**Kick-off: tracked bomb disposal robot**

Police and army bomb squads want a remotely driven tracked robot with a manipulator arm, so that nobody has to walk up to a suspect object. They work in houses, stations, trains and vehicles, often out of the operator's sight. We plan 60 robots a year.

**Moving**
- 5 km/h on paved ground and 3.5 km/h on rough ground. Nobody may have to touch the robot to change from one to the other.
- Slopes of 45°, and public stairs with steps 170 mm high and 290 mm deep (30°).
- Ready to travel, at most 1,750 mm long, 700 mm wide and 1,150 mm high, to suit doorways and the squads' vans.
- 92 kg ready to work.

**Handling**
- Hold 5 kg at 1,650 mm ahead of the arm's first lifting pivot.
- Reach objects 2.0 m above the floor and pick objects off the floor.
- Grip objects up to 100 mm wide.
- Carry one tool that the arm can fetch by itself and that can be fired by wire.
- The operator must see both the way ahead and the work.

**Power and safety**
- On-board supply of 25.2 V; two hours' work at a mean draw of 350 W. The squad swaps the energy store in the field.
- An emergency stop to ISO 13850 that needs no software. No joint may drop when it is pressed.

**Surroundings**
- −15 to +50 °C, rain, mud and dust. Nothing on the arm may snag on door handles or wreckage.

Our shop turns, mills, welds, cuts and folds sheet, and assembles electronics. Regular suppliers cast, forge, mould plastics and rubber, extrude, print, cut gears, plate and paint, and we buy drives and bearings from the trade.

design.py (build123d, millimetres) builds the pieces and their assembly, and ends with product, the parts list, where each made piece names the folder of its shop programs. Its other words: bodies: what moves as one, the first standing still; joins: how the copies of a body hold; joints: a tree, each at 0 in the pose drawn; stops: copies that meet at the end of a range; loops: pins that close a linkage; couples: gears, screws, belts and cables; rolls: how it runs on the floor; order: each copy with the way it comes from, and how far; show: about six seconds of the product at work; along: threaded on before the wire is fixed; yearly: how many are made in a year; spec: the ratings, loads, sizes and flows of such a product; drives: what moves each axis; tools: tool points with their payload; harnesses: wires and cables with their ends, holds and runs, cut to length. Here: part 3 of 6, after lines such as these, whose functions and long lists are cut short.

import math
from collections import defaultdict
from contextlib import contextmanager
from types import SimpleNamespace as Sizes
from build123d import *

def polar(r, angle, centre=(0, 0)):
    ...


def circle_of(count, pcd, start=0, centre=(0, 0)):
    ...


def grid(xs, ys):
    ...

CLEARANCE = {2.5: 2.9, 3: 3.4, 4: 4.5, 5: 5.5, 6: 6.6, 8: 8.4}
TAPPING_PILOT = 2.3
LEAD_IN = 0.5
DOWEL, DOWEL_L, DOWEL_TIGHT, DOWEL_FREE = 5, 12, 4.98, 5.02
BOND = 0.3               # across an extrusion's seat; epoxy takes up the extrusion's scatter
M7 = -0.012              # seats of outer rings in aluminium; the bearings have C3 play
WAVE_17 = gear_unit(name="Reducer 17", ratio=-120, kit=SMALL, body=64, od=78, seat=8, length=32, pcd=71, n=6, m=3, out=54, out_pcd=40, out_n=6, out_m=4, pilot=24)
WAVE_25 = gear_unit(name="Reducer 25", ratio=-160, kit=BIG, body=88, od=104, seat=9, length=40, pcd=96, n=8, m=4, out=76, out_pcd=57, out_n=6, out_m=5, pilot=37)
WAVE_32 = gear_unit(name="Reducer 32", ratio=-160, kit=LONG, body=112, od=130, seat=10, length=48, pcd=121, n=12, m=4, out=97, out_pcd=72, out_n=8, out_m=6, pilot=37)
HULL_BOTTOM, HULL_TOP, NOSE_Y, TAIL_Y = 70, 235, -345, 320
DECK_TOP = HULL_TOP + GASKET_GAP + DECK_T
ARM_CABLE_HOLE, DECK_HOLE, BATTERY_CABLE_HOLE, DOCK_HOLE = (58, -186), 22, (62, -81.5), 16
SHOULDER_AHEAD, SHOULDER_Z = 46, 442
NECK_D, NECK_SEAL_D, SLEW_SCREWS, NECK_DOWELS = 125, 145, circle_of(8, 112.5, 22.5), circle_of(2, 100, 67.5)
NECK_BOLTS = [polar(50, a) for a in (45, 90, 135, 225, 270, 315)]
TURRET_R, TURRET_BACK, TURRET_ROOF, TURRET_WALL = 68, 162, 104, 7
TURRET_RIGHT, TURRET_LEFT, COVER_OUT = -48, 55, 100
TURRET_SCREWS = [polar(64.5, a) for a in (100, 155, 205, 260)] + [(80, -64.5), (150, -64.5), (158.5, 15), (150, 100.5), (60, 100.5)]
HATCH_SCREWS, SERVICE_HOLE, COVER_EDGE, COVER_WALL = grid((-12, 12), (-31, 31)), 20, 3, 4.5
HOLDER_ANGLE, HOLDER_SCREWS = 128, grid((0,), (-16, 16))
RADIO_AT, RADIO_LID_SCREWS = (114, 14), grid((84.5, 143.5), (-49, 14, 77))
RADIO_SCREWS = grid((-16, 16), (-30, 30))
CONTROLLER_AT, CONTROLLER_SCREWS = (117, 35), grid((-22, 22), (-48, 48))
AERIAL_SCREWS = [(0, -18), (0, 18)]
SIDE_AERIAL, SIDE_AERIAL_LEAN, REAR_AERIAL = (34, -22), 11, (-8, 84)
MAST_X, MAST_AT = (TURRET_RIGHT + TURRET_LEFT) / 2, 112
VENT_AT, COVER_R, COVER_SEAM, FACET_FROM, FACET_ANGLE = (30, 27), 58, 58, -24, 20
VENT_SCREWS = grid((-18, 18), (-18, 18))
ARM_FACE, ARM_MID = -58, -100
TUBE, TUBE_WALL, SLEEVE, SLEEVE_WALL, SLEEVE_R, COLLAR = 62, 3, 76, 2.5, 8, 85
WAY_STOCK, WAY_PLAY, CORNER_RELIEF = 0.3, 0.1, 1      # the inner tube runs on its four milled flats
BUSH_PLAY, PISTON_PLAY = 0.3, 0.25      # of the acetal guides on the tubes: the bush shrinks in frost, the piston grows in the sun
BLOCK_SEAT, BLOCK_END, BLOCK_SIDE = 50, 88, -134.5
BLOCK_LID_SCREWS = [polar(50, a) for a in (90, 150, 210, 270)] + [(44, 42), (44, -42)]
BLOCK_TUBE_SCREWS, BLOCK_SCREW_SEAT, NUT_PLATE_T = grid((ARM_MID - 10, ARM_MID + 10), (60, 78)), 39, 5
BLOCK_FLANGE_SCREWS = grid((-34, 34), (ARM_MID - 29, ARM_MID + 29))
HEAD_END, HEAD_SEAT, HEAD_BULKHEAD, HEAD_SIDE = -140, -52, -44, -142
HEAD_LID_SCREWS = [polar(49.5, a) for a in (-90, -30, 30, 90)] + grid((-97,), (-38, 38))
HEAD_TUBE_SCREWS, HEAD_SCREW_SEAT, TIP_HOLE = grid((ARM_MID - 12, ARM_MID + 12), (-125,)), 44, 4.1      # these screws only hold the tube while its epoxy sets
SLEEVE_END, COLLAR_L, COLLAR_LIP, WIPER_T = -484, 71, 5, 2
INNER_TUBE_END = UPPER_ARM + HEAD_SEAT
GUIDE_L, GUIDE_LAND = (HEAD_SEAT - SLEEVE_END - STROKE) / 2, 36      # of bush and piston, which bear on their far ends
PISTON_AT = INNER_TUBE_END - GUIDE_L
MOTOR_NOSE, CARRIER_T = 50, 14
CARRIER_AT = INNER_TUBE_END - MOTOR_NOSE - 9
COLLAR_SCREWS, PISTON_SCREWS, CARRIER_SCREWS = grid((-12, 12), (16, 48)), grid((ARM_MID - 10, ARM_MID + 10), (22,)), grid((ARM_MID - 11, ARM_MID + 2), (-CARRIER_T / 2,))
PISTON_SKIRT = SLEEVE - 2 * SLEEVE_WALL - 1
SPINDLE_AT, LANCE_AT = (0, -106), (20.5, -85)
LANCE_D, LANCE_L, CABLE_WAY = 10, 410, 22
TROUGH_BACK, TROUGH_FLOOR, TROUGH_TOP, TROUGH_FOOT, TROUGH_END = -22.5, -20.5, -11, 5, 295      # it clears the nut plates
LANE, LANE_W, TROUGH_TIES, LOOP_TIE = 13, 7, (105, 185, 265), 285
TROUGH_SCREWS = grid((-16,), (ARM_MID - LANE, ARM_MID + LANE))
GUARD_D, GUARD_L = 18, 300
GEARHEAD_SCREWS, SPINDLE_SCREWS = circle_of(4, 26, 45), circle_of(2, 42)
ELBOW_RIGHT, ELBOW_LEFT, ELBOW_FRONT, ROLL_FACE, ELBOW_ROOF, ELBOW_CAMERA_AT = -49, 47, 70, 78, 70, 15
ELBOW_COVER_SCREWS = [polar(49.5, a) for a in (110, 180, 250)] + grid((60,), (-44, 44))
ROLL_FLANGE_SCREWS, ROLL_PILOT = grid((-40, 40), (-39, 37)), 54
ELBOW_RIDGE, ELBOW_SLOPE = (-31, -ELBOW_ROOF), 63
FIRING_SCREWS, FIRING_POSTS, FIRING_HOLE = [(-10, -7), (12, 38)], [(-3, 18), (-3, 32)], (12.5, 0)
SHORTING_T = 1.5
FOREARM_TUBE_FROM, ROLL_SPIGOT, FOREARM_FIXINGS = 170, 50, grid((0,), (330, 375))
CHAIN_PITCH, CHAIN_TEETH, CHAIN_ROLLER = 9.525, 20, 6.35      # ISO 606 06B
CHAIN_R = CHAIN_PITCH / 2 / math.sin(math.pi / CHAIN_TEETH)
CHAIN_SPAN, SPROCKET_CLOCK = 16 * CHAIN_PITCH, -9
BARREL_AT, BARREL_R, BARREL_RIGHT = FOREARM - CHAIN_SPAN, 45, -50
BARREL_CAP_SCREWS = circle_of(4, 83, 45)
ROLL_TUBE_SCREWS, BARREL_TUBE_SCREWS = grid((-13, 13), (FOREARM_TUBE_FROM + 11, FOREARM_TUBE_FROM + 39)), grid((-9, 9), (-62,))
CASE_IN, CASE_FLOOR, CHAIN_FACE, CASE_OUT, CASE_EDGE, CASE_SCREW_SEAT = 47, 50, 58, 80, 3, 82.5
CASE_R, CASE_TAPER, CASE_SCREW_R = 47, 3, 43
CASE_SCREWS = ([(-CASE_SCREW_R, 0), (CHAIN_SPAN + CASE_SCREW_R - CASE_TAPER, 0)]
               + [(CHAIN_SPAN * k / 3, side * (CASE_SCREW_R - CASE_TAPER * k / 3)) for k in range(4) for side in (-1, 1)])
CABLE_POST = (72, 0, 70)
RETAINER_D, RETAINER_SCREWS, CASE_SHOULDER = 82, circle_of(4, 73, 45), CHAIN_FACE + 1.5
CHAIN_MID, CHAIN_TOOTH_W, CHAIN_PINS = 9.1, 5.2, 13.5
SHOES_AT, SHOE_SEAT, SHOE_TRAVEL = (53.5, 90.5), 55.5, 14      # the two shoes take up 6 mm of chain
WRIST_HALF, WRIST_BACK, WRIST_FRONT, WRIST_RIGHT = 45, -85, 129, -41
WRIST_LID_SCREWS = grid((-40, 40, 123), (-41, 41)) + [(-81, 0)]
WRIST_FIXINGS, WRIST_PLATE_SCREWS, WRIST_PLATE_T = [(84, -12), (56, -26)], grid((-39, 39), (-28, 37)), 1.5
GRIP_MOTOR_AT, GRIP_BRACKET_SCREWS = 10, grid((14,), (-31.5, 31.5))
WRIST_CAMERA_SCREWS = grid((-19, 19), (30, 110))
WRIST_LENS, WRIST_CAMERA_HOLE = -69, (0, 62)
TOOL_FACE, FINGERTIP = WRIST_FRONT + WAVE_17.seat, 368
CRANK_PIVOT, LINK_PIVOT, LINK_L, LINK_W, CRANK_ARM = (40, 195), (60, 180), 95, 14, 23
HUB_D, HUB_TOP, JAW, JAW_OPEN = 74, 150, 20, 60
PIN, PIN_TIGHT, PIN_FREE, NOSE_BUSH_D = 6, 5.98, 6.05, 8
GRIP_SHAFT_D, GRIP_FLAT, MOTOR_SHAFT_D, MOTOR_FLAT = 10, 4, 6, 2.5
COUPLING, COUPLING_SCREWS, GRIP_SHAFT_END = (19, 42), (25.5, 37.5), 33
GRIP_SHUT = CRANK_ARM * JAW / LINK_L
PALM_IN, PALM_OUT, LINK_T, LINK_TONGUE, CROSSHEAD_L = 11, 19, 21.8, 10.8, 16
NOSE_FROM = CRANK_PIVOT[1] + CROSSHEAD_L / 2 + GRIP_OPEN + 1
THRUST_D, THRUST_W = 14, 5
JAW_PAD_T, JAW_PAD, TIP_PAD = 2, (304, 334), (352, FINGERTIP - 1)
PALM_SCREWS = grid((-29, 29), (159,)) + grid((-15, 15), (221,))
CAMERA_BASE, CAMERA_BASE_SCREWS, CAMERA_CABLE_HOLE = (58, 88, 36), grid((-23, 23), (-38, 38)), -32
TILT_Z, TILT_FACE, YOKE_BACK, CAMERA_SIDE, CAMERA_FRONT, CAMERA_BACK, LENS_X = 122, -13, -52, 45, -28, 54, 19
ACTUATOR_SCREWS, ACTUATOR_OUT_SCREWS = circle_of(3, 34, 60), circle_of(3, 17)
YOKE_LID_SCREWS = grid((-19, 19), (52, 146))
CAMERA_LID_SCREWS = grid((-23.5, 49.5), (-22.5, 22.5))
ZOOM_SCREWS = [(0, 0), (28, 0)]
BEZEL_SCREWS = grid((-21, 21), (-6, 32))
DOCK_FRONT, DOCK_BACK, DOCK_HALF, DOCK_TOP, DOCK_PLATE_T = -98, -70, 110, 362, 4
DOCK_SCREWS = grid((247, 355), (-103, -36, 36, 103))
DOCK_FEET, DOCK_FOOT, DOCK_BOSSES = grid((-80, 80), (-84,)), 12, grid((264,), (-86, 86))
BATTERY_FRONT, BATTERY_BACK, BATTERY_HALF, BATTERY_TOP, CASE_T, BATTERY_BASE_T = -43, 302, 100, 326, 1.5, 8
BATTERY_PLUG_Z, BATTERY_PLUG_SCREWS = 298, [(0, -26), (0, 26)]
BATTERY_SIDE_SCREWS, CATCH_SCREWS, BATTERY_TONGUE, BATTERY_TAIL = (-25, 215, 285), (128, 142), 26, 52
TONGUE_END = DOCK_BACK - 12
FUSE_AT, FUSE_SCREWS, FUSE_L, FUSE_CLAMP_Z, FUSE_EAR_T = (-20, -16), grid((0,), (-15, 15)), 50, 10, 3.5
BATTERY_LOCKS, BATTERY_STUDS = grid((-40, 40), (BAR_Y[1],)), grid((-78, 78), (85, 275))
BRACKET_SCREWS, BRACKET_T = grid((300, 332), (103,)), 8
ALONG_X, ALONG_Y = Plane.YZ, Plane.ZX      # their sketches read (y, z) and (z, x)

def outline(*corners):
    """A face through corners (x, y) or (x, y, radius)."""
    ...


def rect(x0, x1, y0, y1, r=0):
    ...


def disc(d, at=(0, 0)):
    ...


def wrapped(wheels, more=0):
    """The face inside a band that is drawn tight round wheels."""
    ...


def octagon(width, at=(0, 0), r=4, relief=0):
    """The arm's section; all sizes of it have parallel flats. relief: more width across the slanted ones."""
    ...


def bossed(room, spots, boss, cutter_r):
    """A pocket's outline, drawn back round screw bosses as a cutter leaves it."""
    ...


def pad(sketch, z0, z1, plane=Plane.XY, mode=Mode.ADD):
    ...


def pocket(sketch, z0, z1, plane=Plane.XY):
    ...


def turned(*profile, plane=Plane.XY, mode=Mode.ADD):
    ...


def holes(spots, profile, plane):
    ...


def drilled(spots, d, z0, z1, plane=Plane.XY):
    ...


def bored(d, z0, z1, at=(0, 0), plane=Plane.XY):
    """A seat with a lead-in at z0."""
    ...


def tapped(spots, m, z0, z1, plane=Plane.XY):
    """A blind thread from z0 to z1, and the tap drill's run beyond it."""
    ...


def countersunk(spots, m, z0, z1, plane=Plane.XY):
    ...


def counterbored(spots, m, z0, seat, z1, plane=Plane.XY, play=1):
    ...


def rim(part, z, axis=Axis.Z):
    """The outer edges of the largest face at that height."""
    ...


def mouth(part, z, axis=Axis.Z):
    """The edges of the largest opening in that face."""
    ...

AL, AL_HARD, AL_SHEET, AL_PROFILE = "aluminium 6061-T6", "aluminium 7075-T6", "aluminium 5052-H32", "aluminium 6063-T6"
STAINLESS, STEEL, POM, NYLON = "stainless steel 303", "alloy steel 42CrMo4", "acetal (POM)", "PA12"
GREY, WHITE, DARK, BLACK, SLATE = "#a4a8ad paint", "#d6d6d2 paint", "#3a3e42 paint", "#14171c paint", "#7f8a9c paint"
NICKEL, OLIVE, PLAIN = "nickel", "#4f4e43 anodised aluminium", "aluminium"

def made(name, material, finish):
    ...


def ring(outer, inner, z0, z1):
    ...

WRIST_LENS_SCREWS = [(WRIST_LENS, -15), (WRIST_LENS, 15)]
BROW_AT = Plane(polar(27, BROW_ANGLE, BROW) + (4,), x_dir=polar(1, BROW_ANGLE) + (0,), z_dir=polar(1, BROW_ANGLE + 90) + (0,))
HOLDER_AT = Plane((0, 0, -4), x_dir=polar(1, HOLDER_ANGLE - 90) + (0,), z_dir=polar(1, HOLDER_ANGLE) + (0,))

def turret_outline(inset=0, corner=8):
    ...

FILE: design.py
@made("Turret housing", AL, "#161c28 paint")
def make_turret_housing():
    with BuildPart() as p:
        wall = TURRET_RIGHT + 8
        pad(turret_outline(), TURRET_RIGHT, TURRET_LEFT)
        pocket(turret_outline(TURRET_WALL, 11), wall + 5, TURRET_LEFT)
        pocket(bossed(turret_outline(TURRET_WALL, 11), [(0, 0)], 131, 10.5), wall, wall + 5)
        bored(WAVE_32.body, TURRET_RIGHT, wall + 5)
        tapped(WAVE_32.bolts, WAVE_32.m, TURRET_RIGHT, TURRET_RIGHT + 9)
        drilled([(CONTROLLER_AT[0] + a, CONTROLLER_AT[1] + b) for a, b in CONTROLLER_SCREWS], 3, wall, TURRET_RIGHT)
        tapped(TURRET_SCREWS, 3, TURRET_LEFT, TURRET_LEFT - 8)
        drilled([(0, SHOULDER_AHEAD)], 79, -TURRET_R, TURRET_WALL - TURRET_R + 4, ALONG_Y)
        drilled([(x, y + SHOULDER_AHEAD) for x, y in NECK_BOLTS], 5, -TURRET_R, TURRET_WALL - TURRET_R + 1, ALONG_Y)
        drilled([(x, y + SHOULDER_AHEAD) for x, y in NECK_DOWELS], DOWEL_FREE, -TURRET_R, TURRET_WALL - TURRET_R + 1, ALONG_Y)
        drilled([(x + MAST_X, y + MAST_AT) for x, y in CAMERA_BASE_SCREWS], 3, TURRET_ROOF, TURRET_ROOF - 12, ALONG_Y)
        drilled([(MAST_X, MAST_AT + CAMERA_CABLE_HOLE)], 11, TURRET_ROOF, TURRET_ROOF - TURRET_WALL, ALONG_Y)
        drilled(HATCH_SCREWS, 3, 0, -TURRET_WALL, BROW_AT)
        drilled(grid((0,), (-13, 13)), SERVICE_HOLE, 0, -TURRET_WALL, BROW_AT)      # service openings
        drilled(HOLDER_SCREWS, 3, TURRET_R + 1, TURRET_R - TURRET_WALL - 1, HOLDER_AT)
    return p.part


@made("Turret hatch", AL, "#33415e paint")
def make_turret_hatch():
    with BuildPart() as p:
        pad(rect(-19, 19, -38, 38, 6), 0, 7)
        chamfer(rim(p, 7), 1)
        counterbored(HATCH_SCREWS, 3, 7, 4, 0)
    return p.part


@made("Lead holder", NYLON, "#24282c plastic")
def make_lead_holder():
    with BuildPart() as p:
        tubes = [(0, -13), (0, 13)]
        pad(rect(-16, 16, -24, 24), TURRET_R - 4, TURRET_R + 4)
        pad([disc(18, (TURRET_R + 9, x)) for _, x in tubes], -26, 26, ALONG_Y)
        drilled([(TURRET_R + 9, x) for _, x in tubes], 11, -26, 26, ALONG_Y)
        pocket(disc(2 * TURRET_R), -30, 30, ALONG_Y)
        drilled(HOLDER_SCREWS, CLEARANCE[3], TURRET_R - 4, TURRET_R + 4)
    return p.part


def cover_outline(inset):
    r = COVER_R - inset
    return outline((-r, -r, r), (152 - inset, -r, 9), (152 - inset, 86 - inset, 9), (62 + inset, 86 - inset, 9), (62 + inset, r, 9), (-r, r, r))


FACET_AT = Plane(Pos(FACET_FROM, 0, COVER_OUT) * Rot(0, -FACET_ANGLE, 0))
SIDE_AERIAL_AT = Pos(*SIDE_AERIAL, COVER_OUT) * Rot(0, 0, -SIDE_AERIAL_LEAN)
REAR_AERIAL_AT = Pos(152, *REAR_AERIAL) * Rot(0, 90, 0)


@made("Turret cover", AL, NICKEL)
def make_turret_cover():
    with BuildPart() as p:
        pad(turret_outline(), TURRET_LEFT, TURRET_LEFT + 4)
        pad(cover_outline(0), TURRET_LEFT + 4, COVER_OUT)
        fillet(rim(p, COVER_OUT), COVER_EDGE)
        pocket(rect(-50, 0, -64, 64), 0, 20, FACET_AT)
        pocket(cover_outline(COVER_WALL), TURRET_LEFT, COVER_OUT - 15)
        pocket(Face((cover_outline(COVER_WALL) & rect(FACET_FROM, 160, -60, 90)).face().outer_wire().offset_2d(-8.5).offset_2d(8.5)), TURRET_LEFT, COVER_OUT - COVER_WALL)
        drilled([(0, 0)], 3, COVER_R, COVER_R - 2, Plane((0, 0, 76), z_dir=(*polar(1, 205), 0)))
        pocket(rect(89.5, 138.5, -38, 66, 7), COVER_OUT - COVER_WALL, COVER_OUT)
        pocket(rect(-8, 31, -16, 3, 7), COVER_OUT - COVER_WALL, COVER_OUT - 2)      # for the bend of the arm's wires
        pocket(rect(COVER_SEAM - 2, COVER_SEAM + 2, -64, 64), COVER_OUT, COVER_OUT - 1.5)
        drilled([at for k in range(5) for at in circle_of(max(6 * k, 1), 9 * k, 0, VENT_AT)], 2, COVER_OUT, COVER_OUT - COVER_WALL)
        drilled([(VENT_AT[0] + a, VENT_AT[1] + b) for a, b in VENT_SCREWS], CLEARANCE[3], COVER_OUT, COVER_OUT - COVER_WALL)
        drilled(RADIO_LID_SCREWS, 3, COVER_OUT, COVER_OUT - COVER_WALL)
        for at in (SIDE_AERIAL_AT, REAR_AERIAL_AT):
            drilled(AERIAL_SCREWS, 4, 0, -COVER_WALL, Plane(at))
            drilled([(0, 0)], 13, 0, -COVER_WALL, Plane(at))
        drilled(TURRET_SCREWS, CLEARANCE[3], TURRET_LEFT, TURRET_LEFT + 4)
    return p.part


@made("Radio lid", AL_SHEET, "#66676a paint")
def make_radio_lid():
    with BuildPart() as p:
        pad(rect(79, 149, -55, 83, 5), 0, 4)
        countersunk(RADIO_LID_SCREWS + [(RADIO_AT[0] + a, RADIO_AT[1] + b) for a, b in RADIO_SCREWS], 3, 4, 0)
    return p.part


# ================================================================ upper arm
def lid(shape, inner, outer, screws, m=3, edge=2):
    with BuildPart() as p:
        pad(shape, inner, outer)
        chamfer(rim(p, outer), edge)
        countersunk(screws, m, outer, inner)
    return p.part


def way_outline(at=(0, 0), play=WAY_PLAY):
    """An opening that fits the inner tube's milled flats and clears its slanted ones."""
    return octagon(TUBE + play, at, 4.05, CORNER_RELIEF)


def block_outline():
    return wrapped([(0, 0, 57), (BLOCK_END - 4, -38, 4), (BLOCK_END - 4, 38, 4)])


@made("Shoulder block", AL, NICKEL)
def make_shoulder_block():
    with BuildPart() as p:
        pad(block_outline(), BLOCK_SIDE, ARM_FACE)
        chamfer(rim(p, ARM_FACE), 1.5)
        pocket(outline((-46, -46, 46), (42, -46, 40), (42, 46, 40), (-46, 46, 46)), BLOCK_SIDE, ARM_FACE - 10)
        bored(WAVE_32.pilot, ARM_FACE, ARM_FACE - 10)
        drilled(WAVE_32.out_bolts, CLEARANCE[6], ARM_FACE, ARM_FACE - 10)
        tapped(BLOCK_LID_SCREWS, 3, BLOCK_SIDE, BLOCK_SIDE + 8)
        pocket(way_outline((0, ARM_MID)), BLOCK_SEAT, BLOCK_END, ALONG_X)
        chamfer(mouth(p, BLOCK_END, Axis.X), 0.8)
        tapped(BLOCK_FLANGE_SCREWS, 3, BLOCK_END, BLOCK_END - 8, ALONG_X)
        drilled([(0, ARM_MID - 4)], CABLE_WAY, 30, BLOCK_SEAT, ALONG_X)
        drilled(TROUGH_SCREWS, 3, 30, BLOCK_SEAT, ALONG_X)
        for side in (-1, 1):
            counterbored(BLOCK_TUBE_SCREWS, 5, side * 50, side * BLOCK_SCREW_SEAT, side * 30, ALONG_Y)
    return p.part


@made("Shoulder lid", AL, NICKEL)
def make_shoulder_lid():
    return lid(block_outline(), BLOCK_SIDE, BLOCK_SIDE - 3, BLOCK_LID_SCREWS, edge=1.5)


@made("Shoulder flange", AL_SHEET, NICKEL)
def make_shoulder_flange():
    with BuildPart() as p:
        pad(rect(-38, 38, BLOCK_SIDE, ARM_FACE - 2, 3) - octagon(TUBE + 0.6, (0, ARM_MID)), 0, 1)
        drilled(BLOCK_FLANGE_SCREWS, CLEARANCE[3], 0, 1)
    return p.part


def inner_extrusion():
    return octagon(TUBE + 2 * WAY_STOCK, (0, ARM_MID), relief=-2 * WAY_STOCK), octagon(TUBE - 2 * TUBE_WALL, (0, ARM_MID))


@made("Inner tube", AL_PROFILE, "#a4a8ad anodised aluminium")
def make_inner_tube():
    outer, inner = inner_extrusion()
    with BuildPart() as p:
        pad((outer & rect(-TUBE / 2, TUBE / 2, ARM_MID - TUBE / 2, ARM_MID + TUBE / 2)) - inner, BLOCK_SEAT, INNER_TUBE_END, ALONG_X)
        drilled(BLOCK_TUBE_SCREWS, CLEARANCE[5], -TUBE, TUBE, ALONG_Y)
        drilled([(z, x + PISTON_AT) for z, x in PISTON_SCREWS], 4, -TUBE, TUBE, ALONG_Y)
        for side in (-1, 1):
            countersunk([(z, x + CARRIER_AT) for z, x in CARRIER_SCREWS], 4, side * TUBE / 2, side * 20, ALONG_Y)
    return p.part


@made("Nut plate", "stainless steel 304", "stainless steel")
def make_nut_plate():
    with BuildPart() as p:
        pad(rect(ARM_MID - 16, ARM_MID + 16, BLOCK_SEAT + 2, BLOCK_END - 2, 2), 0, NUT_PLATE_T)
        drilled(BLOCK_TUBE_SCREWS, 5, 0, NUT_PLATE_T)
    return p.part


@made("Nut carrier", AL, PLAIN)
def make_nut_carrier():
    with BuildPart() as p:
        pad(octagon(TUBE - 2 * TUBE_WALL - BOND, (0, ARM_MID)), -CARRIER_T, 0)
        chamfer(rim(p, -CARRIER_T), 1)
        pad(disc(GUARD_D + 6, SPINDLE_AT), -34, -CARRIER_T)
        drilled([SPINDLE_AT], GUARD_D + 0.1, 0, -34)
        tapped([(SPINDLE_AT[0] + a, SPINDLE_AT[1] + b) for a, b in GEARHEAD_SCREWS], 3, 0, -10)
        pocket(wrapped([(*at, LANCE_D / 2 + 0.75) for at in (LANCE_AT, (2, -82))]), 0, -CARRIER_T)      # for the lance, and for the harness's plug when the tube is drawn
        for side in (-1, 1):
            tapped(CARRIER_SCREWS, 4, side * 28, side * 17.5, ALONG_X)
    return p.part


@made("Screw guard", AL, PLAIN)
def make_screw_guard():      # keeps the wires off the lead screw
    return ring(GUARD_D, GUARD_D - 2, -GUARD_L, 0)


@made("Cable trough", NYLON, "white plastic")
def make_cable_trough():
    """The sleeved bus runs out in one lane and round the bollard; the other lane takes up its rolling loop. Drawn as (z, x)."""
    with BuildPart() as p:
        bollard, half, start = LANE - LANE_W / 2, LANE + LANE_W / 2 + 1.5, BLOCK_SEAT + TROUGH_FOOT

        def tongue(r, root):
            return Pos(ARM_MID, 0) * outline((-r, root), (r, root), (r, TROUGH_END + r, r), (-r, TROUGH_END + r, r))
        pad(tongue(bollard, start) - tongue(bollard - 1.5, start), TROUGH_FLOOR, TROUGH_TOP, ALONG_Y)
        pad([rect(ARM_MID + s * (half - 1.5), ARM_MID + s * half, start, TROUGH_END) for s in (-1, 1)], TROUGH_FLOOR, TROUGH_FLOOR + 5, ALONG_Y)
        fillet([edge for y in (TROUGH_TOP, TROUGH_FLOOR + 5) for edge in p.edges().filter_by_position(Axis.Y, y - 0.01, y + 0.01) if edge.length > 10], 0.6)
        pad(tongue(half, BLOCK_SEAT), TROUGH_BACK, TROUGH_FLOOR, ALONG_Y)
        pad(rect(ARM_MID - half, ARM_MID + half, BLOCK_SEAT, start), TROUGH_BACK, TROUGH_TOP, ALONG_Y)
        drilled(TROUGH_SCREWS, CLEARANCE[3], BLOCK_SEAT, start, ALONG_X)
        ties = grid((ARM_MID - LANE,), TROUGH_TIES) + [(ARM_MID + LANE, LOOP_TIE)]
        pocket([rect(z + s * 1.8, z + s * 3.3, x - 2, x + 2) for z, x in ties for s in (-1, 1)], TROUGH_BACK, TROUGH_FLOOR, ALONG_Y)
    return p.part


@made("Piston", POM, "white plastic")
def make_piston():      # its land is milled to suit each lot of the outer tube
    with BuildPart() as p:
        pad(octagon(PISTON_SKIRT, (0, ARM_MID), SLEEVE_R - SLEEVE_WALL), 0, GUIDE_L)
        pad(octagon(SLEEVE - 2 * SLEEVE_WALL - PISTON_PLAY, (0, ARM_MID), SLEEVE_R - SLEEVE_WALL), GUIDE_L - GUIDE_LAND, GUIDE_L)
        chamfer(rim(p, GUIDE_L), 1)
        pocket(way_outline((0, ARM_MID), 0.04), 0, GUIDE_L)
        chamfer(mouth(p, 0), LEAD_IN)
        for side in (-1, 1):
            countersunk(PISTON_SCREWS, 4, side * PISTON_SKIRT / 2, side * 20, ALONG_X)
    return p.part


def outer_extrusion():
    return octagon(SLEEVE, (0, ARM_MID), SLEEVE_R), octagon(SLEEVE - 2 * SLEEVE_WALL, (0, ARM_MID), SLEEVE_R - SLEEVE_WALL)


@made("Outer tube", AL_PROFILE, GREY)
def make_outer_tube():
    outer, inner = outer_extrusion()
    with BuildPart() as p:
        pad(outer - inner, SLEEVE_END, HEAD_SEAT, ALONG_X)
        drilled(HEAD_TUBE_SCREWS + [(ARM_MID + a, SLEEVE_END + b) for a, b in COLLAR_SCREWS], TIP_HOLE, -SLEEVE, SLEEVE, ALONG_Y)
    return p.part


@made("Collar", AL, GREY)
def make_collar():
    """A gland: with its eight screws out it slides off, and wiper, bush and inner tube follow. Its seat is milled to suit each lot of the outer tube."""
    with BuildPart() as p:
        pad(octagon(COLLAR, r=SLEEVE_R), -COLLAR_LIP, COLLAR_L)
        pad(octagon(COLLAR, (0, 3), SLEEVE_R), COLLAR_L - 50, COLLAR_L)
        chamfer(rim(p, -COLLAR_LIP) + rim(p, COLLAR_L), 2.5)
        pocket(octagon(SLEEVE + WAY_PLAY, r=SLEEVE_R + WAY_PLAY / 2), -WIPER_T, COLLAR_L)
        chamfer(mouth(p, COLLAR_L), LEAD_IN)
        pocket(octagon(TUBE + 3, r=5.5), -COLLAR_LIP, 0)
        drilled(COLLAR_SCREWS, 4, -COLLAR, COLLAR, ALONG_X)
    return p.part


@made("Wiper", "rubber NBR", "black rubber")
def make_wiper():
    with BuildPart() as p:
        pad(octagon(SLEEVE, r=SLEEVE_R) - octagon(TUBE - 0.6), -WIPER_T - 0.25, 0.25)      # as cut; the collar squeezes it against the tube's end
    return p.part


@made("Guide bush", POM, "black plastic")
def make_guide_bush():      # its outside is milled to suit each lot of the outer tube
    with BuildPart() as p:
        pad(octagon(SLEEVE - 2 * SLEEVE_WALL - 0.06, r=SLEEVE_R - SLEEVE_WALL), 0, GUIDE_L)
        chamfer(rim(p, GUIDE_L), 1)
        pocket(way_outline(play=BUSH_PLAY), 0, GUIDE_L)
        pocket(way_outline(play=1), GUIDE_LAND, GUIDE_L)
        drilled(COLLAR_SCREWS, TIP_HOLE, -SLEEVE, SLEEVE, ALONG_X)
    return p.part


@made("Cable lance", AL, PLAIN)
def make_cable_lance():
    return ring(LANCE_D, LANCE_D - 2, -LANCE_L, 0)


def head_outline(inset=0):
    return wrapped([(0, 0, 55), (HEAD_END + 4, 40, 4), (HEAD_END + 4, -40, 4)], -inset)


@made("Elbow head", AL, GREY)
def make_elbow_head():
    with BuildPart() as p:
        pad(head_outline(), HEAD_SIDE, ARM_FACE)
        chamfer(rim(p, ARM_FACE), 2)
        pocket(bossed(head_outline(3.5) & rect(HEAD_BULKHEAD, 60, -60, 60), HEAD_LID_SCREWS[:4], 8, 10.5), HEAD_SIDE, ARM_FACE - 7)
        bored(WAVE_25.pilot, ARM_FACE, ARM_FACE - 7)
        drilled(WAVE_25.out_bolts, CLEARANCE[5], ARM_FACE, ARM_FACE - 7)
        tapped(HEAD_LID_SCREWS, 3, HEAD_SIDE, HEAD_SIDE + 8)
        pocket(octagon(SLEEVE + BOND, (0, ARM_MID), SLEEVE_R + BOND / 2), HEAD_END, HEAD_SEAT, ALONG_X)
        chamfer(mouth(p, HEAD_END, Axis.X), 0.8)
        drilled([SPINDLE_AT], 32.1, HEAD_SEAT, HEAD_BULKHEAD, ALONG_X)
        drilled([(SPINDLE_AT[0] + a, SPINDLE_AT[1] + b) for a, b in SPINDLE_SCREWS], 4, HEAD_SEAT, HEAD_BULKHEAD, ALONG_X)
        drilled([LANCE_AT], LANCE_D + 0.1, HEAD_SEAT, HEAD_BULKHEAD, ALONG_X)
        for side in (-1, 1):
            holes(HEAD_TUBE_SCREWS, [(8, side * 50), (8, side * HEAD_SCREW_SEAT), (4, side * HEAD_SCREW_SEAT), (4, side * 37)], ALONG_Y)
    return p.part


@made("Head lid", AL, GREY)
def make_head_lid():
    return lid(head_outline(), HEAD_SIDE, HEAD_SIDE - 3, HEAD_LID_SCREWS, edge=1.5)


# ================================================================ forearm; its upper side is -y
def elbow_outline():
    return wrapped([(0, 0, 54), (ELBOW_FRONT - 3, -47, 3), (ELBOW_FRONT - 3, 47, 3)])


FIRING_AT = Plane((*polar(21, 180 - ELBOW_SLOPE, ELBOW_RIDGE), 0), x_dir=(*polar(1, -ELBOW_SLOPE), 0), z_dir=(*polar(1, -ELBOW_SLOPE - 90), 0))


@made("Elbow housing", AL, GREY)
def make_elbow_housing():
    with BuildPart() as p:
        eaves = ELBOW_RIDGE[1] + (54 + ELBOW_RIDGE[0]) * math.tan(math.radians(ELBOW_SLOPE))
        pad(outline((-54, 54, 54), (-54, eaves, 40), (*ELBOW_RIDGE, 3), (ELBOW_FRONT, -ELBOW_ROOF, 8), (ELBOW_FRONT, 54, 3)), ELBOW_RIGHT, ELBOW_LEFT)
        pocket(bossed(outline((-46, 46, 46), (-46, -46, 46), (62, -46, 11), (62, 46, 11)), grid((60,), (-43, 43)), 18, 10.5), ELBOW_RIGHT + 13, ELBOW_LEFT)
        bored(WAVE_25.body, ELBOW_RIGHT, ELBOW_RIGHT + 13)
        tapped(WAVE_25.bolts, WAVE_25.m, ELBOW_RIGHT, ELBOW_RIGHT + 10)
        tapped(ELBOW_COVER_SCREWS, 3, ELBOW_LEFT, ELBOW_LEFT - 5.5)
        bored(ROLL_PILOT, ELBOW_FRONT, 56, plane=ALONG_X)
        tapped(ROLL_FLANGE_SCREWS, 5, ELBOW_FRONT, ELBOW_FRONT - 11, ALONG_X)
        tapped([(x, ELBOW_CAMERA_AT - y) for x, y in CAMERA_BASE_SCREWS], 3, -ELBOW_ROOF, 9 - ELBOW_ROOF, ALONG_Y)
        pocket(bossed(rect(-25, 25, -25, 55), [(x, ELBOW_CAMERA_AT - y) for x, y in CAMERA_BASE_SCREWS], 10, 6.5), -ELBOW_ROOF, -48.5, ALONG_Y)
        drilled([(0, ELBOW_CAMERA_AT - CAMERA_CABLE_HOLE)], 11, -ELBOW_ROOF, -30, ALONG_Y)
        drilled([FIRING_HOLE], 9, 0, -16, FIRING_AT)
        tapped(FIRING_SCREWS, 3, 0, -8, FIRING_AT)
    return p.part


@made("Elbow cover", AL, GREY)
def make_elbow_cover():
    with BuildPart() as p:
        pad(elbow_outline(), ELBOW_LEFT, ELBOW_LEFT + 5.5)
        pad(rect(-40, 65, -33, 33, 9), ELBOW_LEFT + 5.5, 77)
        chamfer(rim(p, 77), 2.5)
        pocket(rect(-37, 62, -30, 30, 7), ELBOW_LEFT, 74)
        pocket(disc(80), ELBOW_LEFT, ELBOW_LEFT + 3)
        countersunk(ELBOW_COVER_SCREWS, 3, ELBOW_LEFT + 5.5, ELBOW_LEFT)
    return p.part


@made("Shorting link", "stainless steel 304", "stainless steel")
def make_shorting_link():      # lies under the nuts of the firing module's posts
    with BuildPart() as p:
        pad(wrapped([(*at, 5) for at in FIRING_POSTS]), 0, SHORTING_T)
        drilled(FIRING_POSTS, CLEARANCE[4], 0, SHORTING_T)
    return p.part


@made("Roll flange", AL, GREY)
def make_roll_flange():
    with BuildPart() as p:
        pad(rect(-50, 50, ELBOW_RIGHT, ELBOW_LEFT, 8), ELBOW_FRONT, ROLL_FACE)
        chamfer(rim(p, ROLL_FACE), 1)
        spigot = ROLL_PILOT - 0.1
        turned((49, ELBOW_FRONT), (49, ELBOW_FRONT - 3), (spigot, ELBOW_FRONT - 3, LEAD_IN), (spigot, ELBOW_FRONT))
        bored(WAVE_17.pilot, ROLL_FACE, ELBOW_FRONT)
        drilled(WAVE_17.out_bolts, CLEARANCE[4], ELBOW_FRONT, ROLL_FACE)
        counterbored(ROLL_FLANGE_SCREWS, 5, ROLL_FACE, ELBOW_FRONT + 3, ELBOW_FRONT)
    return p.part


@made("Roll housing", AL, GREY)
def make_roll_housing():
    with BuildPart() as p:
        seat, end = ROLL_FACE + WAVE_17.seat, FOREARM_TUBE_FROM
        turned((0, ROLL_FACE + 1), (85, ROLL_FACE + 1, 0.5), (85, 135, 3), (75, 135), (75, end, 1), (0, end))
        pad(octagon(TUBE - 2 * TUBE_WALL - BOND), end, end + ROLL_SPIGOT)
        chamfer(rim(p, end + ROLL_SPIGOT), 1)
        holes([(0, 0)], [(79, ROLL_FACE), (79, seat), (WAVE_17.body, seat, LEAD_IN), (WAVE_17.body, end - 4), (51, end - 4), (51, end + ROLL_SPIGOT)], Plane.XY)
        tapped(WAVE_17.bolts, WAVE_17.m, seat, seat + 8)
        drilled(ROLL_TUBE_SCREWS, 4, -TUBE, TUBE, ALONG_X)
    return p.part


@made("Forearm tube", AL_PROFILE, GREY)
def make_forearm_tube():
    with BuildPart() as p:
        pad(octagon(TUBE) - octagon(TUBE - 2 * TUBE_WALL), FOREARM_TUBE_FROM, BARREL_AT - 34, ALONG_X)
        pocket(disc(2 * BARREL_R, (BARREL_AT, 0)), -TUBE, TUBE)
        drilled(FOREARM_FIXINGS, 5, -TUBE, 0, ALONG_Y)      # for accessories
        for side in (-1, 1):
            countersunk(ROLL_TUBE_SCREWS + [(z, x + BARREL_AT) for z, x in BARREL_TUBE_SCREWS], 4, side * TUBE / 2, side * 20, ALONG_Y)
    return p.part


@made("Barrel", AL, GREY)
def make_barrel():
    with BuildPart() as p:
        inner = (TUBE - BOND) / 2 - TUBE_WALL
        pad(disc(2 * BARREL_R), BARREL_RIGHT, CASE_IN)
        for wide, high in ((inner, 17), (17, inner)):      # a cross-shaped spigot in the tube, relieved at its root
            root = math.degrees(math.asin(wide / BARREL_R))
            pad(rect(-74, -30, -wide, wide, 2).cut(*[disc(13, polar(BARREL_R + 6.45, 180 + side * root)) for side in (-1, 1)]), -high, high)
        drilled([(0, 0)], 76, BARREL_RIGHT, CASE_IN - 14)
        bored(WAVE_17.body, CASE_IN, CASE_IN - 14)
        tapped(WAVE_17.bolts, WAVE_17.m, CASE_IN, CASE_IN - 8)
        tapped(BARREL_CAP_SCREWS, 3, BARREL_RIGHT, BARREL_RIGHT + 8)
        drilled([(0, 0)], CABLE_WAY, -74, -30, ALONG_X)
        for side in (-1, 1):
            tapped(BARREL_TUBE_SCREWS, 4, side * inner, side * (inner - 9), ALONG_Y)
    return p.part


@made("Barrel cap", AL, GREY)
def make_barrel_cap():
    return lid(disc(2 * BARREL_R + 3), BARREL_RIGHT, BARREL_RIGHT - 3, BARREL_CAP_SCREWS, edge=1)


def case_outline(inset=0):
    return wrapped([(0, 0, CASE_R), (CHAIN_SPAN, 0, CASE_R - CASE_TAPER)], -inset)


@made("Chain case", AL, GREY)
def make_chain_case():
    with BuildPart() as p:
        pad(case_outline(), CASE_IN, CASE_OUT)
        chamfer(rim(p, CASE_IN), 1.5)
        pocket(case_outline(7), CASE_SHOULDER, CASE_OUT)
        pocket(wrapped([(0, 0, 39.5), (CHAIN_SPAN - 55, -27, 11), (CHAIN_SPAN - 55, 27, 11)]), CASE_FLOOR, CASE_SHOULDER)
        pad(wrapped([(x, 0, 10) for x in SHOES_AT]), CASE_FLOOR, SHOE_SEAT)
        pad(disc(18, CABLE_POST[:2]), CASE_FLOOR, CABLE_POST[2])
        drilled(grid(SHOES_AT, (0,)), 5, SHOE_SEAT, CASE_IN)
        bored(WAVE_17.body, CASE_FLOOR, CASE_IN)
        drilled(WAVE_17.bolts, CLEARANCE[WAVE_17.m], CASE_IN, CASE_FLOOR)
        drilled([(CHAIN_SPAN, 0)], RETAINER_D + 0.4, CASE_IN, CASE_FLOOR)
        bored(66 + M7, CASE_FLOOR, CHAIN_FACE, (CHAIN_SPAN, 0))
        drilled([(CHAIN_SPAN, 0)], 62, CHAIN_FACE, CASE_SHOULDER)
        tapped([(x + CHAIN_SPAN, y) for x, y in RETAINER_SCREWS], 3, CASE_FLOOR, CASE_FLOOR + 6)
        tapped(CASE_SCREWS, 3, CASE_OUT, CASE_OUT - 9)
    return p.part


@made("Chain shoe", "steel C45", "blackened steel")
def make_chain_shoe():      # slides inward under its screw and tensions one strand
    face = CHAIN_R + 4.2
    with BuildPart() as p:
        pad(rect(-9, 9, -7, face + 3, 1.5), SHOE_SEAT, CASE_SHOULDER)
        pad(rect(-9, 9, face, face + 3, 1.5), CASE_SHOULDER, CHAIN_FACE + CHAIN_MID + 5.5)
        pocket(rect(-2.75, 2.75, -2.75, SHOE_TRAVEL + 2.75, 2.75), SHOE_SEAT, CASE_SHOULDER)
    return p.part


@made("Bearing retainer", AL, GREY)
def make_bearing_retainer():
    with BuildPart() as p:
        pad(disc(RETAINER_D), CASE_IN, CASE_FLOOR)
        bored(58, CASE_IN, CASE_FLOOR)      # the wrist's seal runs in it
        countersunk(RETAINER_SCREWS, 3, CASE_IN, CASE_FLOOR)
    return p.part


@made("Chain cover", AL, GREY)
def make_chain_cover():
    with BuildPart() as p:
        pad(case_outline(), CASE_OUT, CASE_OUT + 4)
        fillet(rim(p, CASE_OUT + 4), CASE_EDGE)
        pocket(case_outline(9), CASE_OUT, CASE_OUT + 2)
        counterbored(CASE_SCREWS, 3, CASE_OUT + 4, CASE_SCREW_SEAT, CASE_OUT)
    return p.part


@made("Chain sprocket", "steel C45", "blackened steel")
def make_chain_sprocket():
    with BuildPart() as p:
        low, top = CHAIN_MID - CHAIN_TOOTH_W / 2, CHAIN_MID + CHAIN_TOOTH_W / 2
        turned((WAVE_17.pilot, 0, LEAD_IN), (54, 0), (54, 1.5), (51, 1.5), (51, low), (65, low), (65, top), (WAVE_17.pilot, top, 3))
        gap = outline((CHAIN_R - 3.4 / math.sin(math.radians(28)), 0, 3.4), *[polar(16, a, (CHAIN_R - 3.4 / math.sin(math.radians(28)), 0)) for a in (-28, 28)])
        pocket([Rot(0, 0, 360 * k / CHAIN_TEETH) * gap for k in range(CHAIN_TEETH)], low, top)
        counterbored(WAVE_17.out_bolts, 4, top, 6, 0)
    return p.part


# ================================================================ wrist and gripper
def wrist_outline(wall=0, front=0, corner=3):
    half = WRIST_HALF - wall
    return outline((WRIST_BACK + wall, -half, half), (WRIST_FRONT - front, -half, corner), (WRIST_FRONT - front, half, corner), (WRIST_BACK + wall, half, half))


@made("Wrist housing", AL, GREY)
def make_wrist_housing():
    with BuildPart() as p:
        pad(wrist_outline(), WRIST_RIGHT, WRIST_HALF)
        chamfer(rim(p, WRIST_HALF), 2.5)
        turned((0, WRIST_HALF), (58, WRIST_HALF), (58, CASE_IN - 0.3), (54, CASE_IN - 0.3), (54, CASE_FLOOR, LEAD_IN), (50, CASE_FLOOR), (50, CHAIN_FACE, LEAD_IN),
               (WAVE_17.pilot - 0.03, CHAIN_FACE), (WAVE_17.pilot - 0.03, CHAIN_FACE + 2), (0, CHAIN_FACE + 2))
        pocket(bossed(wrist_outline(3.5, 10, 11), [at for at in WRIST_LID_SCREWS if at[0] < 100], 7, 10.5), WRIST_RIGHT, WRIST_HALF - 4)
        drilled([(0, 0)], 18, WRIST_HALF - 4, CHAIN_FACE + 2)
        tapped(circle_of(WAVE_17.out_n, WAVE_17.out_pcd, 30 + SPROCKET_CLOCK), 4, CHAIN_FACE, CHAIN_FACE - 12)
        bored(WAVE_17.body, WRIST_FRONT, WRIST_FRONT - 12, plane=ALONG_X)
        drilled([(b, a) for a, b in WAVE_17.bolts], 3, WRIST_FRONT, WRIST_FRONT - 13, ALONG_X)
        tapped(WRIST_LID_SCREWS, 3, WRIST_RIGHT, WRIST_RIGHT + 8)
        drilled(WRIST_FIXINGS, 5, WRIST_HALF, WRIST_HALF - 4)      # for accessories
        tapped(WRIST_PLATE_SCREWS, 3, WRIST_FRONT, WRIST_FRONT - 7.5, ALONG_X)
        countersunk(GRIP_BRACKET_SCREWS, 3, WRIST_HALF, WRIST_HALF - 4)
        drilled(WRIST_CAMERA_SCREWS, 3, -WRIST_HALF, 5 - WRIST_HALF, ALONG_Y)
        drilled([WRIST_CAMERA_HOLE], 13, -WRIST_HALF, 5 - WRIST_HALF, ALONG_Y)
    return p.part

@made("Wrist lid", AL, GREY)
def make_wrist_lid():
    with BuildPart() as p:
        pad(wrist_outline(), WRIST_RIGHT - 3, WRIST_RIGHT)
        chamfer(rim(p, WRIST_RIGHT - 3), 1)
        drilled(WRIST_LID_SCREWS, CLEARANCE[3], WRIST_RIGHT - 3, WRIST_RIGHT)
    return p.part


@made("Wrist front plate", AL_SHEET, GREY)
def make_wrist_front_plate():
    with BuildPart() as p:
        pad(rect(-WRIST_HALF, WRIST_HALF, WRIST_RIGHT - 2, WRIST_HALF - 2, 3) - disc(WAVE_17.od + 0.6), 0, WRIST_PLATE_T)
        drilled(WRIST_PLATE_SCREWS, CLEARANCE[3], 0, WRIST_PLATE_T)
    return p.part


@made("Wrist camera hood", NYLON, WHITE)
def make_wrist_camera_hood():
    with BuildPart() as p:
        pad(outline((18, -WRIST_HALF), (18, -60), (86, -88), (127, -88), (127, -WRIST_HALF)), -28, 28)
        chamfer([e for z in (-28, 28) for e in rim(p, z) if e.center().Y < -70], 4)
        pocket(outline((38, -WRIST_HALF), (38, -64), (87, -84), (124, -84), (124, -WRIST_HALF)), -24, 24)
        pad([rect(side * 14.5, side * 25, 106, 114) for side in (-1, 1)], -85, -WRIST_HALF, ALONG_Y)
        counterbored(WRIST_CAMERA_SCREWS, 3, -90, -WRIST_HALF - 8, -WRIST_HALF, ALONG_Y, 0.5)
        pad(disc(23.5, (WRIST_LENS, 0)), 127, 131, ALONG_X)      # lens shade
        drilled([(WRIST_LENS, 0)], 20.4, 124, 131, ALONG_X)
        pocket(rect(-90, -WRIST_HALF - 4, -30, 30) - outline((-40, -27.4), (-83.8, -27.4), (-87.4, -23.8), (-87.4, 23.8), (-83.8, 27.4), (-40, 27.4)), 120, 121, ALONG_X)      # seam of the bezel
        pocket(rect(-30, 30, 10, 130) - rect(-27.4, 27.4, 18.6, 126.4), -WRIST_HALF - 4, -WRIST_HALF - 3, ALONG_Y)      # seam of the base
        drilled(WRIST_LENS_SCREWS, CLEARANCE[3], 124, 127, ALONG_X)
    return p.part


@made("Grip motor bracket", AL, PLAIN)
def make_grip_motor_bracket():
    with BuildPart() as p:
        top = WRIST_HALF - 4
        pad(outline((-18, -18, 10), (18, -18, 10), (18, top - 12, 7), (35, top - 12, 2), (35, top), (-35, top), (-35, top - 12, 2), (-18, top - 12, 7)), 0, 8)
        bored(18.05, 0, 8)
        countersunk(GEARHEAD_SCREWS, 3, 8, 0)
        tapped([(4, y) for _, y in GRIP_BRACKET_SCREWS], 3, top, top - 8, ALONG_Y)
    return p.part


@made("Grip coupling", STAINLESS, "stainless steel")
def make_grip_coupling():
    with BuildPart() as p:
        (start, end), floor = COUPLING, GRIP_SHAFT_END - 0.5
        turned((MOTOR_SHAFT_D, start), (2 * GRIP_SHAFT_D, start), (2 * GRIP_SHAFT_D, end), (GRIP_SHAFT_D, end), (GRIP_SHAFT_D, floor), (MOTOR_SHAFT_D, floor))
        drilled(grid((0,), COUPLING_SCREWS), 5, -11, 11, ALONG_X)
    return p.part


@made("Grip screw", STAINLESS, "stainless steel")
def make_grip_screw():
    with BuildPart() as p:
        stop, end, shank = CRANK_PIVOT[1] - CROSSHEAD_L / 2 - GRIP_SHUT, NOSE_FROM - 1, GRIP_SHAFT_D - 0.03
        turned((0, GRIP_SHAFT_END), (shank, GRIP_SHAFT_END, 0.4), (shank, 152), (11.96, 152, LEAD_IN), (11.96, 167), (16, 167), (16, stop), (7.8, stop), (7.8, stop + 3), (10, stop + 3),
               (10, end, 0.6), (5.96, end), (5.96, end + THRUST_W + 8, 0.3), (0, end + THRUST_W + 8))
        pocket(rect(GRIP_FLAT, 6, -4, 4), GRIP_SHAFT_END, COUPLING[1])
    return p.part


@made("Gripper hub", AL_HARD, NICKEL)
def make_gripper_hub():
    with BuildPart() as p:
        pad(disc(HUB_D), TOOL_FACE, HUB_TOP)
        chamfer(rim(p, HUB_TOP), 1.5)
        pad(rect(-34, 34, -PALM_IN, PALM_IN, 3), HUB_TOP, 166)
        bored(WAVE_17.pilot, TOOL_FACE, TOOL_FACE + 3.5)
        bored(14, 166, TOOL_FACE)
        counterbored([(b, a) for a, b in WAVE_17.out_bolts], 4, 166, TOOL_FACE + 8, TOOL_FACE)
        drilled([(y, x) for x, y in PALM_SCREWS[:2]], 4, -PALM_IN, PALM_IN, ALONG_Y)
    return p.part


@made("Palm plate", AL_HARD, SLATE)
def make_palm_plate():
    with BuildPart() as p:
        side = [(38, 150.2, 4), (71, 168, 8), (71, 186, 8), (28, 229, 8)]
        pad(outline(*side, *[(-x, y, r) for x, y, r in reversed(side)]), PALM_IN, PALM_OUT)
        chamfer(rim(p, PALM_OUT), 2)
        for s, (x, y) in grid((-1, 1), (CRANK_PIVOT, LINK_PIVOT)):
            bored(PIN, PALM_IN, 16.8, (s * x, y))
        countersunk(PALM_SCREWS, 4, PALM_OUT, PALM_IN)
    return p.part


@made("Gripper nose", AL_HARD, NICKEL)
def make_gripper_nose():
    with BuildPart() as p:
        pad(rect(-22, 22, NOSE_FROM, 228, 3), -PALM_IN, PALM_IN)
        drilled(PALM_SCREWS[2:], 4, -PALM_IN, PALM_IN)
        drilled([(0, 0)], THRUST_D + 0.1, NOSE_FROM, NOSE_FROM + THRUST_W, ALONG_Y)
        drilled([(0, 0)], NOSE_BUSH_D, NOSE_FROM, 228, ALONG_Y)
    return p.part


@made("Crosshead", "phosphor bronze", "bronze")
def make_crosshead():
    with BuildPart() as p:
        half = CROSSHEAD_L / 2
        pad(rect(-26, 26, -half, half, 3), -LINK_T / 2, LINK_T / 2)
        pin = CRANK_PIVOT[0] - CRANK_ARM
        pocket([rect(s * (pin - 3.3), s * (pin + 5.6), -3.03, 3.03, 3.03) for s in (-1, 1)], -LINK_T, LINK_T)
        pocket([rect(-LINK_TONGUE / 2 - 0.2, LINK_TONGUE / 2 + 0.2, s * 7.5, s * 40, 3.2) for s in (-1, 1)], -half, half, ALONG_Y)
        drilled([(0, 0)], 10, -half, half, ALONG_Y)
    return p.part


def finger_link(crank):
    half = LINK_W / 2
    with BuildPart() as p:
        if crank:
            pad(outline((half, -half, half), (half, LINK_L + half, half), (-half, LINK_L + half, half), (-half, 8, 6.5), (-CRANK_ARM - 5.5, 5.5, 5), (-CRANK_ARM - 5.5, -5.5, 5)), -LINK_T / 2, LINK_T / 2)
            drilled([(-CRANK_ARM, 0)], PIN_TIGHT, -LINK_T, LINK_T)
        else:
            pad(rect(-half, half, -half, LINK_L + half, half), -LINK_T / 2, LINK_T / 2)
        for side in (-1, 1):
            pocket([rect(-10, 10, LINK_L - 26, LINK_L + 10), rect(-40, -8, -20, 20)], side * LINK_TONGUE / 2, side * LINK_T)
        drilled([(0, 0), (0, LINK_L)], PIN_FREE, -LINK_T, LINK_T)
    return p.part


@made("Finger crank", AL_HARD, NICKEL)
def make_finger_crank():
    return finger_link(True)


@made("Finger link", AL_HARD, NICKEL)
def make_finger_link():
    return finger_link(False)


def finger_fork():
    return rect(FINGERTIP - 9, FINGERTIP + 9, -5.5, 5.5, 5.5)


@made("Finger", AL_HARD, "#b9c0cc anodised aluminium")
def make_finger():
    pins = [(x, y + LINK_L) for x, y in (CRANK_PIVOT, LINK_PIVOT)]
    with BuildPart() as p:
        face = JAW + JAW_PAD_T
        pad(outline((62, 263, 7), (72, 277, 7), (49, 299, 8), (47, 332, 8), (37, 346, 6.5), (40, 358, 4), (36, FINGERTIP, 3), (face, FINGERTIP, 1), (face, TIP_PAD[0]), (face + 5, 343, 6.5),
                    (face, JAW_PAD[1]), (face, 295, 6)), -10, 10)
        pocket(rect(250, 303, -LINK_TONGUE / 2 - 0.1, LINK_TONGUE / 2 + 0.1, 5.5), 10, 80, ALONG_X)
        pocket(finger_fork(), 10, 80, ALONG_X)
        drilled(pins, PIN_TIGHT, -10, 10)
    return p.part


@made("Jaw pad", "rubber NBR", "black rubber")
def make_jaw_pad():
    with BuildPart() as p:
        pad(rect(*JAW_PAD, -10, 10, 1), 0, JAW_PAD_T)
    return p.part


@made("Tip pad", "rubber NBR", "black rubber")
def make_tip_pad():
    with BuildPart() as p:
        pad(rect(*TIP_PAD, -10, 10, 1) - finger_fork(), 0, JAW_PAD_T)
    return p.part


# ================================================================ pan-tilt cameras
@made("Camera base", AL, WHITE)
def make_camera_base():
    x, y, top = CAMERA_BASE[0] / 2, CAMERA_BASE[1] / 2, CAMERA_BASE[2]
    with BuildPart() as p:
        pad(rect(-x, x, -y, y, 4), 0, top)
        chamfer(rim(p, top), 1.5)
        pocket(bossed(rect(3 - x, x - 3, 3 - y, y - 3), CAMERA_BASE_SCREWS, 11, 6.5), 0, top - 4)
        drilled([(0, 0)], 25, top - 4, top)
        countersunk(ACTUATOR_SCREWS, 3, top, top - 4)
        counterbored(CAMERA_BASE_SCREWS, 3, top, 23, 0)
    return p.part


@made("Camera yoke", NYLON, WHITE)
def make_camera_yoke():
    foot, wall = CAMERA_BASE[2] + 1, TILT_FACE - 1
    with BuildPart() as p:
        pad(rect(-24, 24, 46, 152, 5), YOKE_BACK, wall, ALONG_X)
        pad(rect(-22, 20, -20, 20, 8), foot, 62)
        pocket(rect(-21.5, 21.5, 48.5, 149.5, 2).cut(*[disc(8.5, at) for at in YOKE_LID_SCREWS]), YOKE_BACK, wall - 4, ALONG_X)
        pocket(rect(-4, 4, 48.5, 59), wall - 10, 3, ALONG_X)      # cable way
        drilled([(0, 0)], 8, foot, 58)
        counterbored(ACTUATOR_OUT_SCREWS, 3, 62, foot + 5, foot, play=0.5)
        drilled([(0, TILT_Z)], 25, wall - 4, wall, ALONG_X)
        countersunk([(a, b + TILT_Z) for a, b in ACTUATOR_SCREWS], 3, wall, wall - 4, ALONG_X)
        drilled(YOKE_LID_SCREWS, TAPPING_PILOT, YOKE_BACK, YOKE_BACK + 10, ALONG_X)
    return p.part


@made("Yoke lid", AL_SHEET, WHITE)
def make_yoke_lid():
    with BuildPart() as p:
        pad(rect(-24, 24, 46, 152, 5), 0, 2)
        drilled(YOKE_LID_SCREWS, 3.2, 0, 2)
    return p.part


@made("Camera housing", AL, WHITE)
def make_camera_housing():
    with BuildPart() as p:
        pad(rect(CAMERA_FRONT, CAMERA_BACK, -27, 27, 4), TILT_FACE, CAMERA_SIDE, ALONG_X)
        pocket(bossed(rect(CAMERA_FRONT + 5, CAMERA_BACK - 2.5, -24.5, 24.5), CAMERA_LID_SCREWS, 7, 6.5), TILT_FACE + 3, CAMERA_SIDE, ALONG_X)
        tapped(CAMERA_LID_SCREWS, 3, CAMERA_SIDE, CAMERA_SIDE - 7, ALONG_X)
        drilled([(0, 0)], 9, TILT_FACE, TILT_FACE + 3, ALONG_X)
        drilled(ACTUATOR_OUT_SCREWS, CLEARANCE[3], TILT_FACE, TILT_FACE + 3, ALONG_X)
        holes([(0, LENS_X)], [(36.2, CAMERA_FRONT), (36.2, CAMERA_FRONT + 2), (32, CAMERA_FRONT + 2), (32, CAMERA_FRONT + 6)], ALONG_Y)
        tapped(BEZEL_SCREWS, 2.5, CAMERA_FRONT, CAMERA_FRONT + 4.7, ALONG_Y)
    return p.part


@made("Camera lid", AL_SHEET, GREY)
def make_camera_lid():
    with BuildPart() as p:
        pad(rect(CAMERA_FRONT, CAMERA_BACK, -27, 27, 4), 0, 3)
        countersunk(CAMERA_LID_SCREWS + ZOOM_SCREWS, 3, 3, 0)
    return p.part


@made("Camera bezel", AL_SHEET, DARK)
def make_camera_bezel():
    with BuildPart() as p:
        pad(rect(-25, 25, TILT_FACE + 2, CAMERA_SIDE, 4), 0, 2)
        drilled([(0, LENS_X)], 33, 0, 2)
        drilled(BEZEL_SCREWS, CLEARANCE[2.5], 0, 2)
    return p.part


@made("Lens ring", AL_SHEET, PLAIN)
def make_lens_ring():
    return ring(39, 33, 0, 2)


# ================================================================ battery and tool holder; upright plates are drawn as (z, x)
@made("Battery dock", AL, NICKEL)
def make_battery_dock():
    with BuildPart() as p:
        pad(outline((DECK_TOP, -DOCK_HALF), (DOCK_TOP, -DOCK_HALF, 8), (DOCK_TOP, DOCK_HALF, 8), (DECK_TOP, DOCK_HALF)), DOCK_FRONT, DOCK_BACK)
        pocket(rect(DECK_TOP + DOCK_FOOT, DOCK_TOP - DOCK_FOOT, 13 - DOCK_HALF, DOCK_HALF - 13, 11), DOCK_FRONT + 3, DOCK_BACK)
        tapped(DOCK_SCREWS, 4, DOCK_BACK, DOCK_BACK - 10)
        tapped(BRACKET_SCREWS, 6, DOCK_BACK, DOCK_BACK - 13)
        drilled(DOCK_FEET, 5, DECK_TOP, DECK_TOP + DOCK_FOOT, ALONG_X)
        drilled([BATTERY_CABLE_HOLE], DOCK_HOLE, DECK_TOP, DECK_TOP + DOCK_FOOT, ALONG_X)
        pocket(rect(DECK_TOP - 10, DECK_TOP + BATTERY_BASE_T + 1.5, -BATTERY_TONGUE - 3, BATTERY_TONGUE + 3, 4.5), DOCK_BACK, TONGUE_END - 1)
    return p.part


@made("Dock plate", AL_SHEET, NICKEL)
def make_dock_plate():
    with BuildPart() as p:
        pad(outline((DECK_TOP, -DOCK_HALF), (DOCK_TOP, -DOCK_HALF, 8), (DOCK_TOP, DOCK_HALF, 8), (DECK_TOP, DOCK_HALF)), 0, DOCK_PLATE_T)
        pocket(rect(BATTERY_PLUG_Z - 11.3, BATTERY_PLUG_Z + 11.3, -18.3, 18.3, 4), 0, DOCK_PLATE_T)
        pocket(rect(DECK_TOP - 1, DECK_TOP + BATTERY_BASE_T + 0.4, -BATTERY_TONGUE - 0.4, BATTERY_TONGUE + 0.4), 0, DOCK_PLATE_T)      # holds the battery's front down
        drilled([(BATTERY_PLUG_Z + a, b) for a, b in BATTERY_PLUG_SCREWS], 3, 0, DOCK_PLATE_T)
        drilled(DOCK_SCREWS + DOCK_BOSSES, CLEARANCE[4], 0, DOCK_PLATE_T)
        drilled(BRACKET_SCREWS, CLEARANCE[6], 0, DOCK_PLATE_T)
    return p.part


@made("Dock boss", AL, NICKEL)
def make_dock_boss():      # stops the battery before its plug bottoms
    with BuildPart() as p:
        length = BATTERY_FRONT - DOCK_BACK - DOCK_PLATE_T - 0.5
        turned((4, 0), (16, 0), (16, length, 1.5), (4, length))
    return p.part


@made("Battery base", AL, NICKEL)
def make_battery_base():
    half, front, back = BATTERY_HALF - CASE_T, BATTERY_FRONT + CASE_T, BATTERY_BACK - CASE_T
    with BuildPart() as p:
        side = [(BATTERY_TONGUE - 5, TONGUE_END, 2), (BATTERY_TONGUE, TONGUE_END + 8, 2),      # the tongue centres the battery before the plug meets its socket
                (BATTERY_TONGUE, front, 7), (half, front, 3), (half, back, 3), (BATTERY_TAIL, back, 7), (BATTERY_TAIL, TAIL_Y, 6)]
        pad(outline(*side, *[(-x, y, r) for x, y, r in reversed(side)]), 0, BATTERY_BASE_T)
        pocket(rect(-88.5, 88.5, 9.5, 290.5, 9), 3, BATTERY_BASE_T)
        drilled(BATTERY_LOCKS, CLEARANCE[5], 0, BATTERY_BASE_T)
        tapped([(FUSE_AT[0] + a, FUSE_AT[1] + b) for a, b in FUSE_SCREWS], 3, BATTERY_BASE_T, 2.5)
        for s in (-1, 1):
            tapped(grid(BATTERY_SIDE_SCREWS + CATCH_SCREWS, (4.5,)), 3, s * half, s * (half - 7.5), ALONG_X)
    return p.part
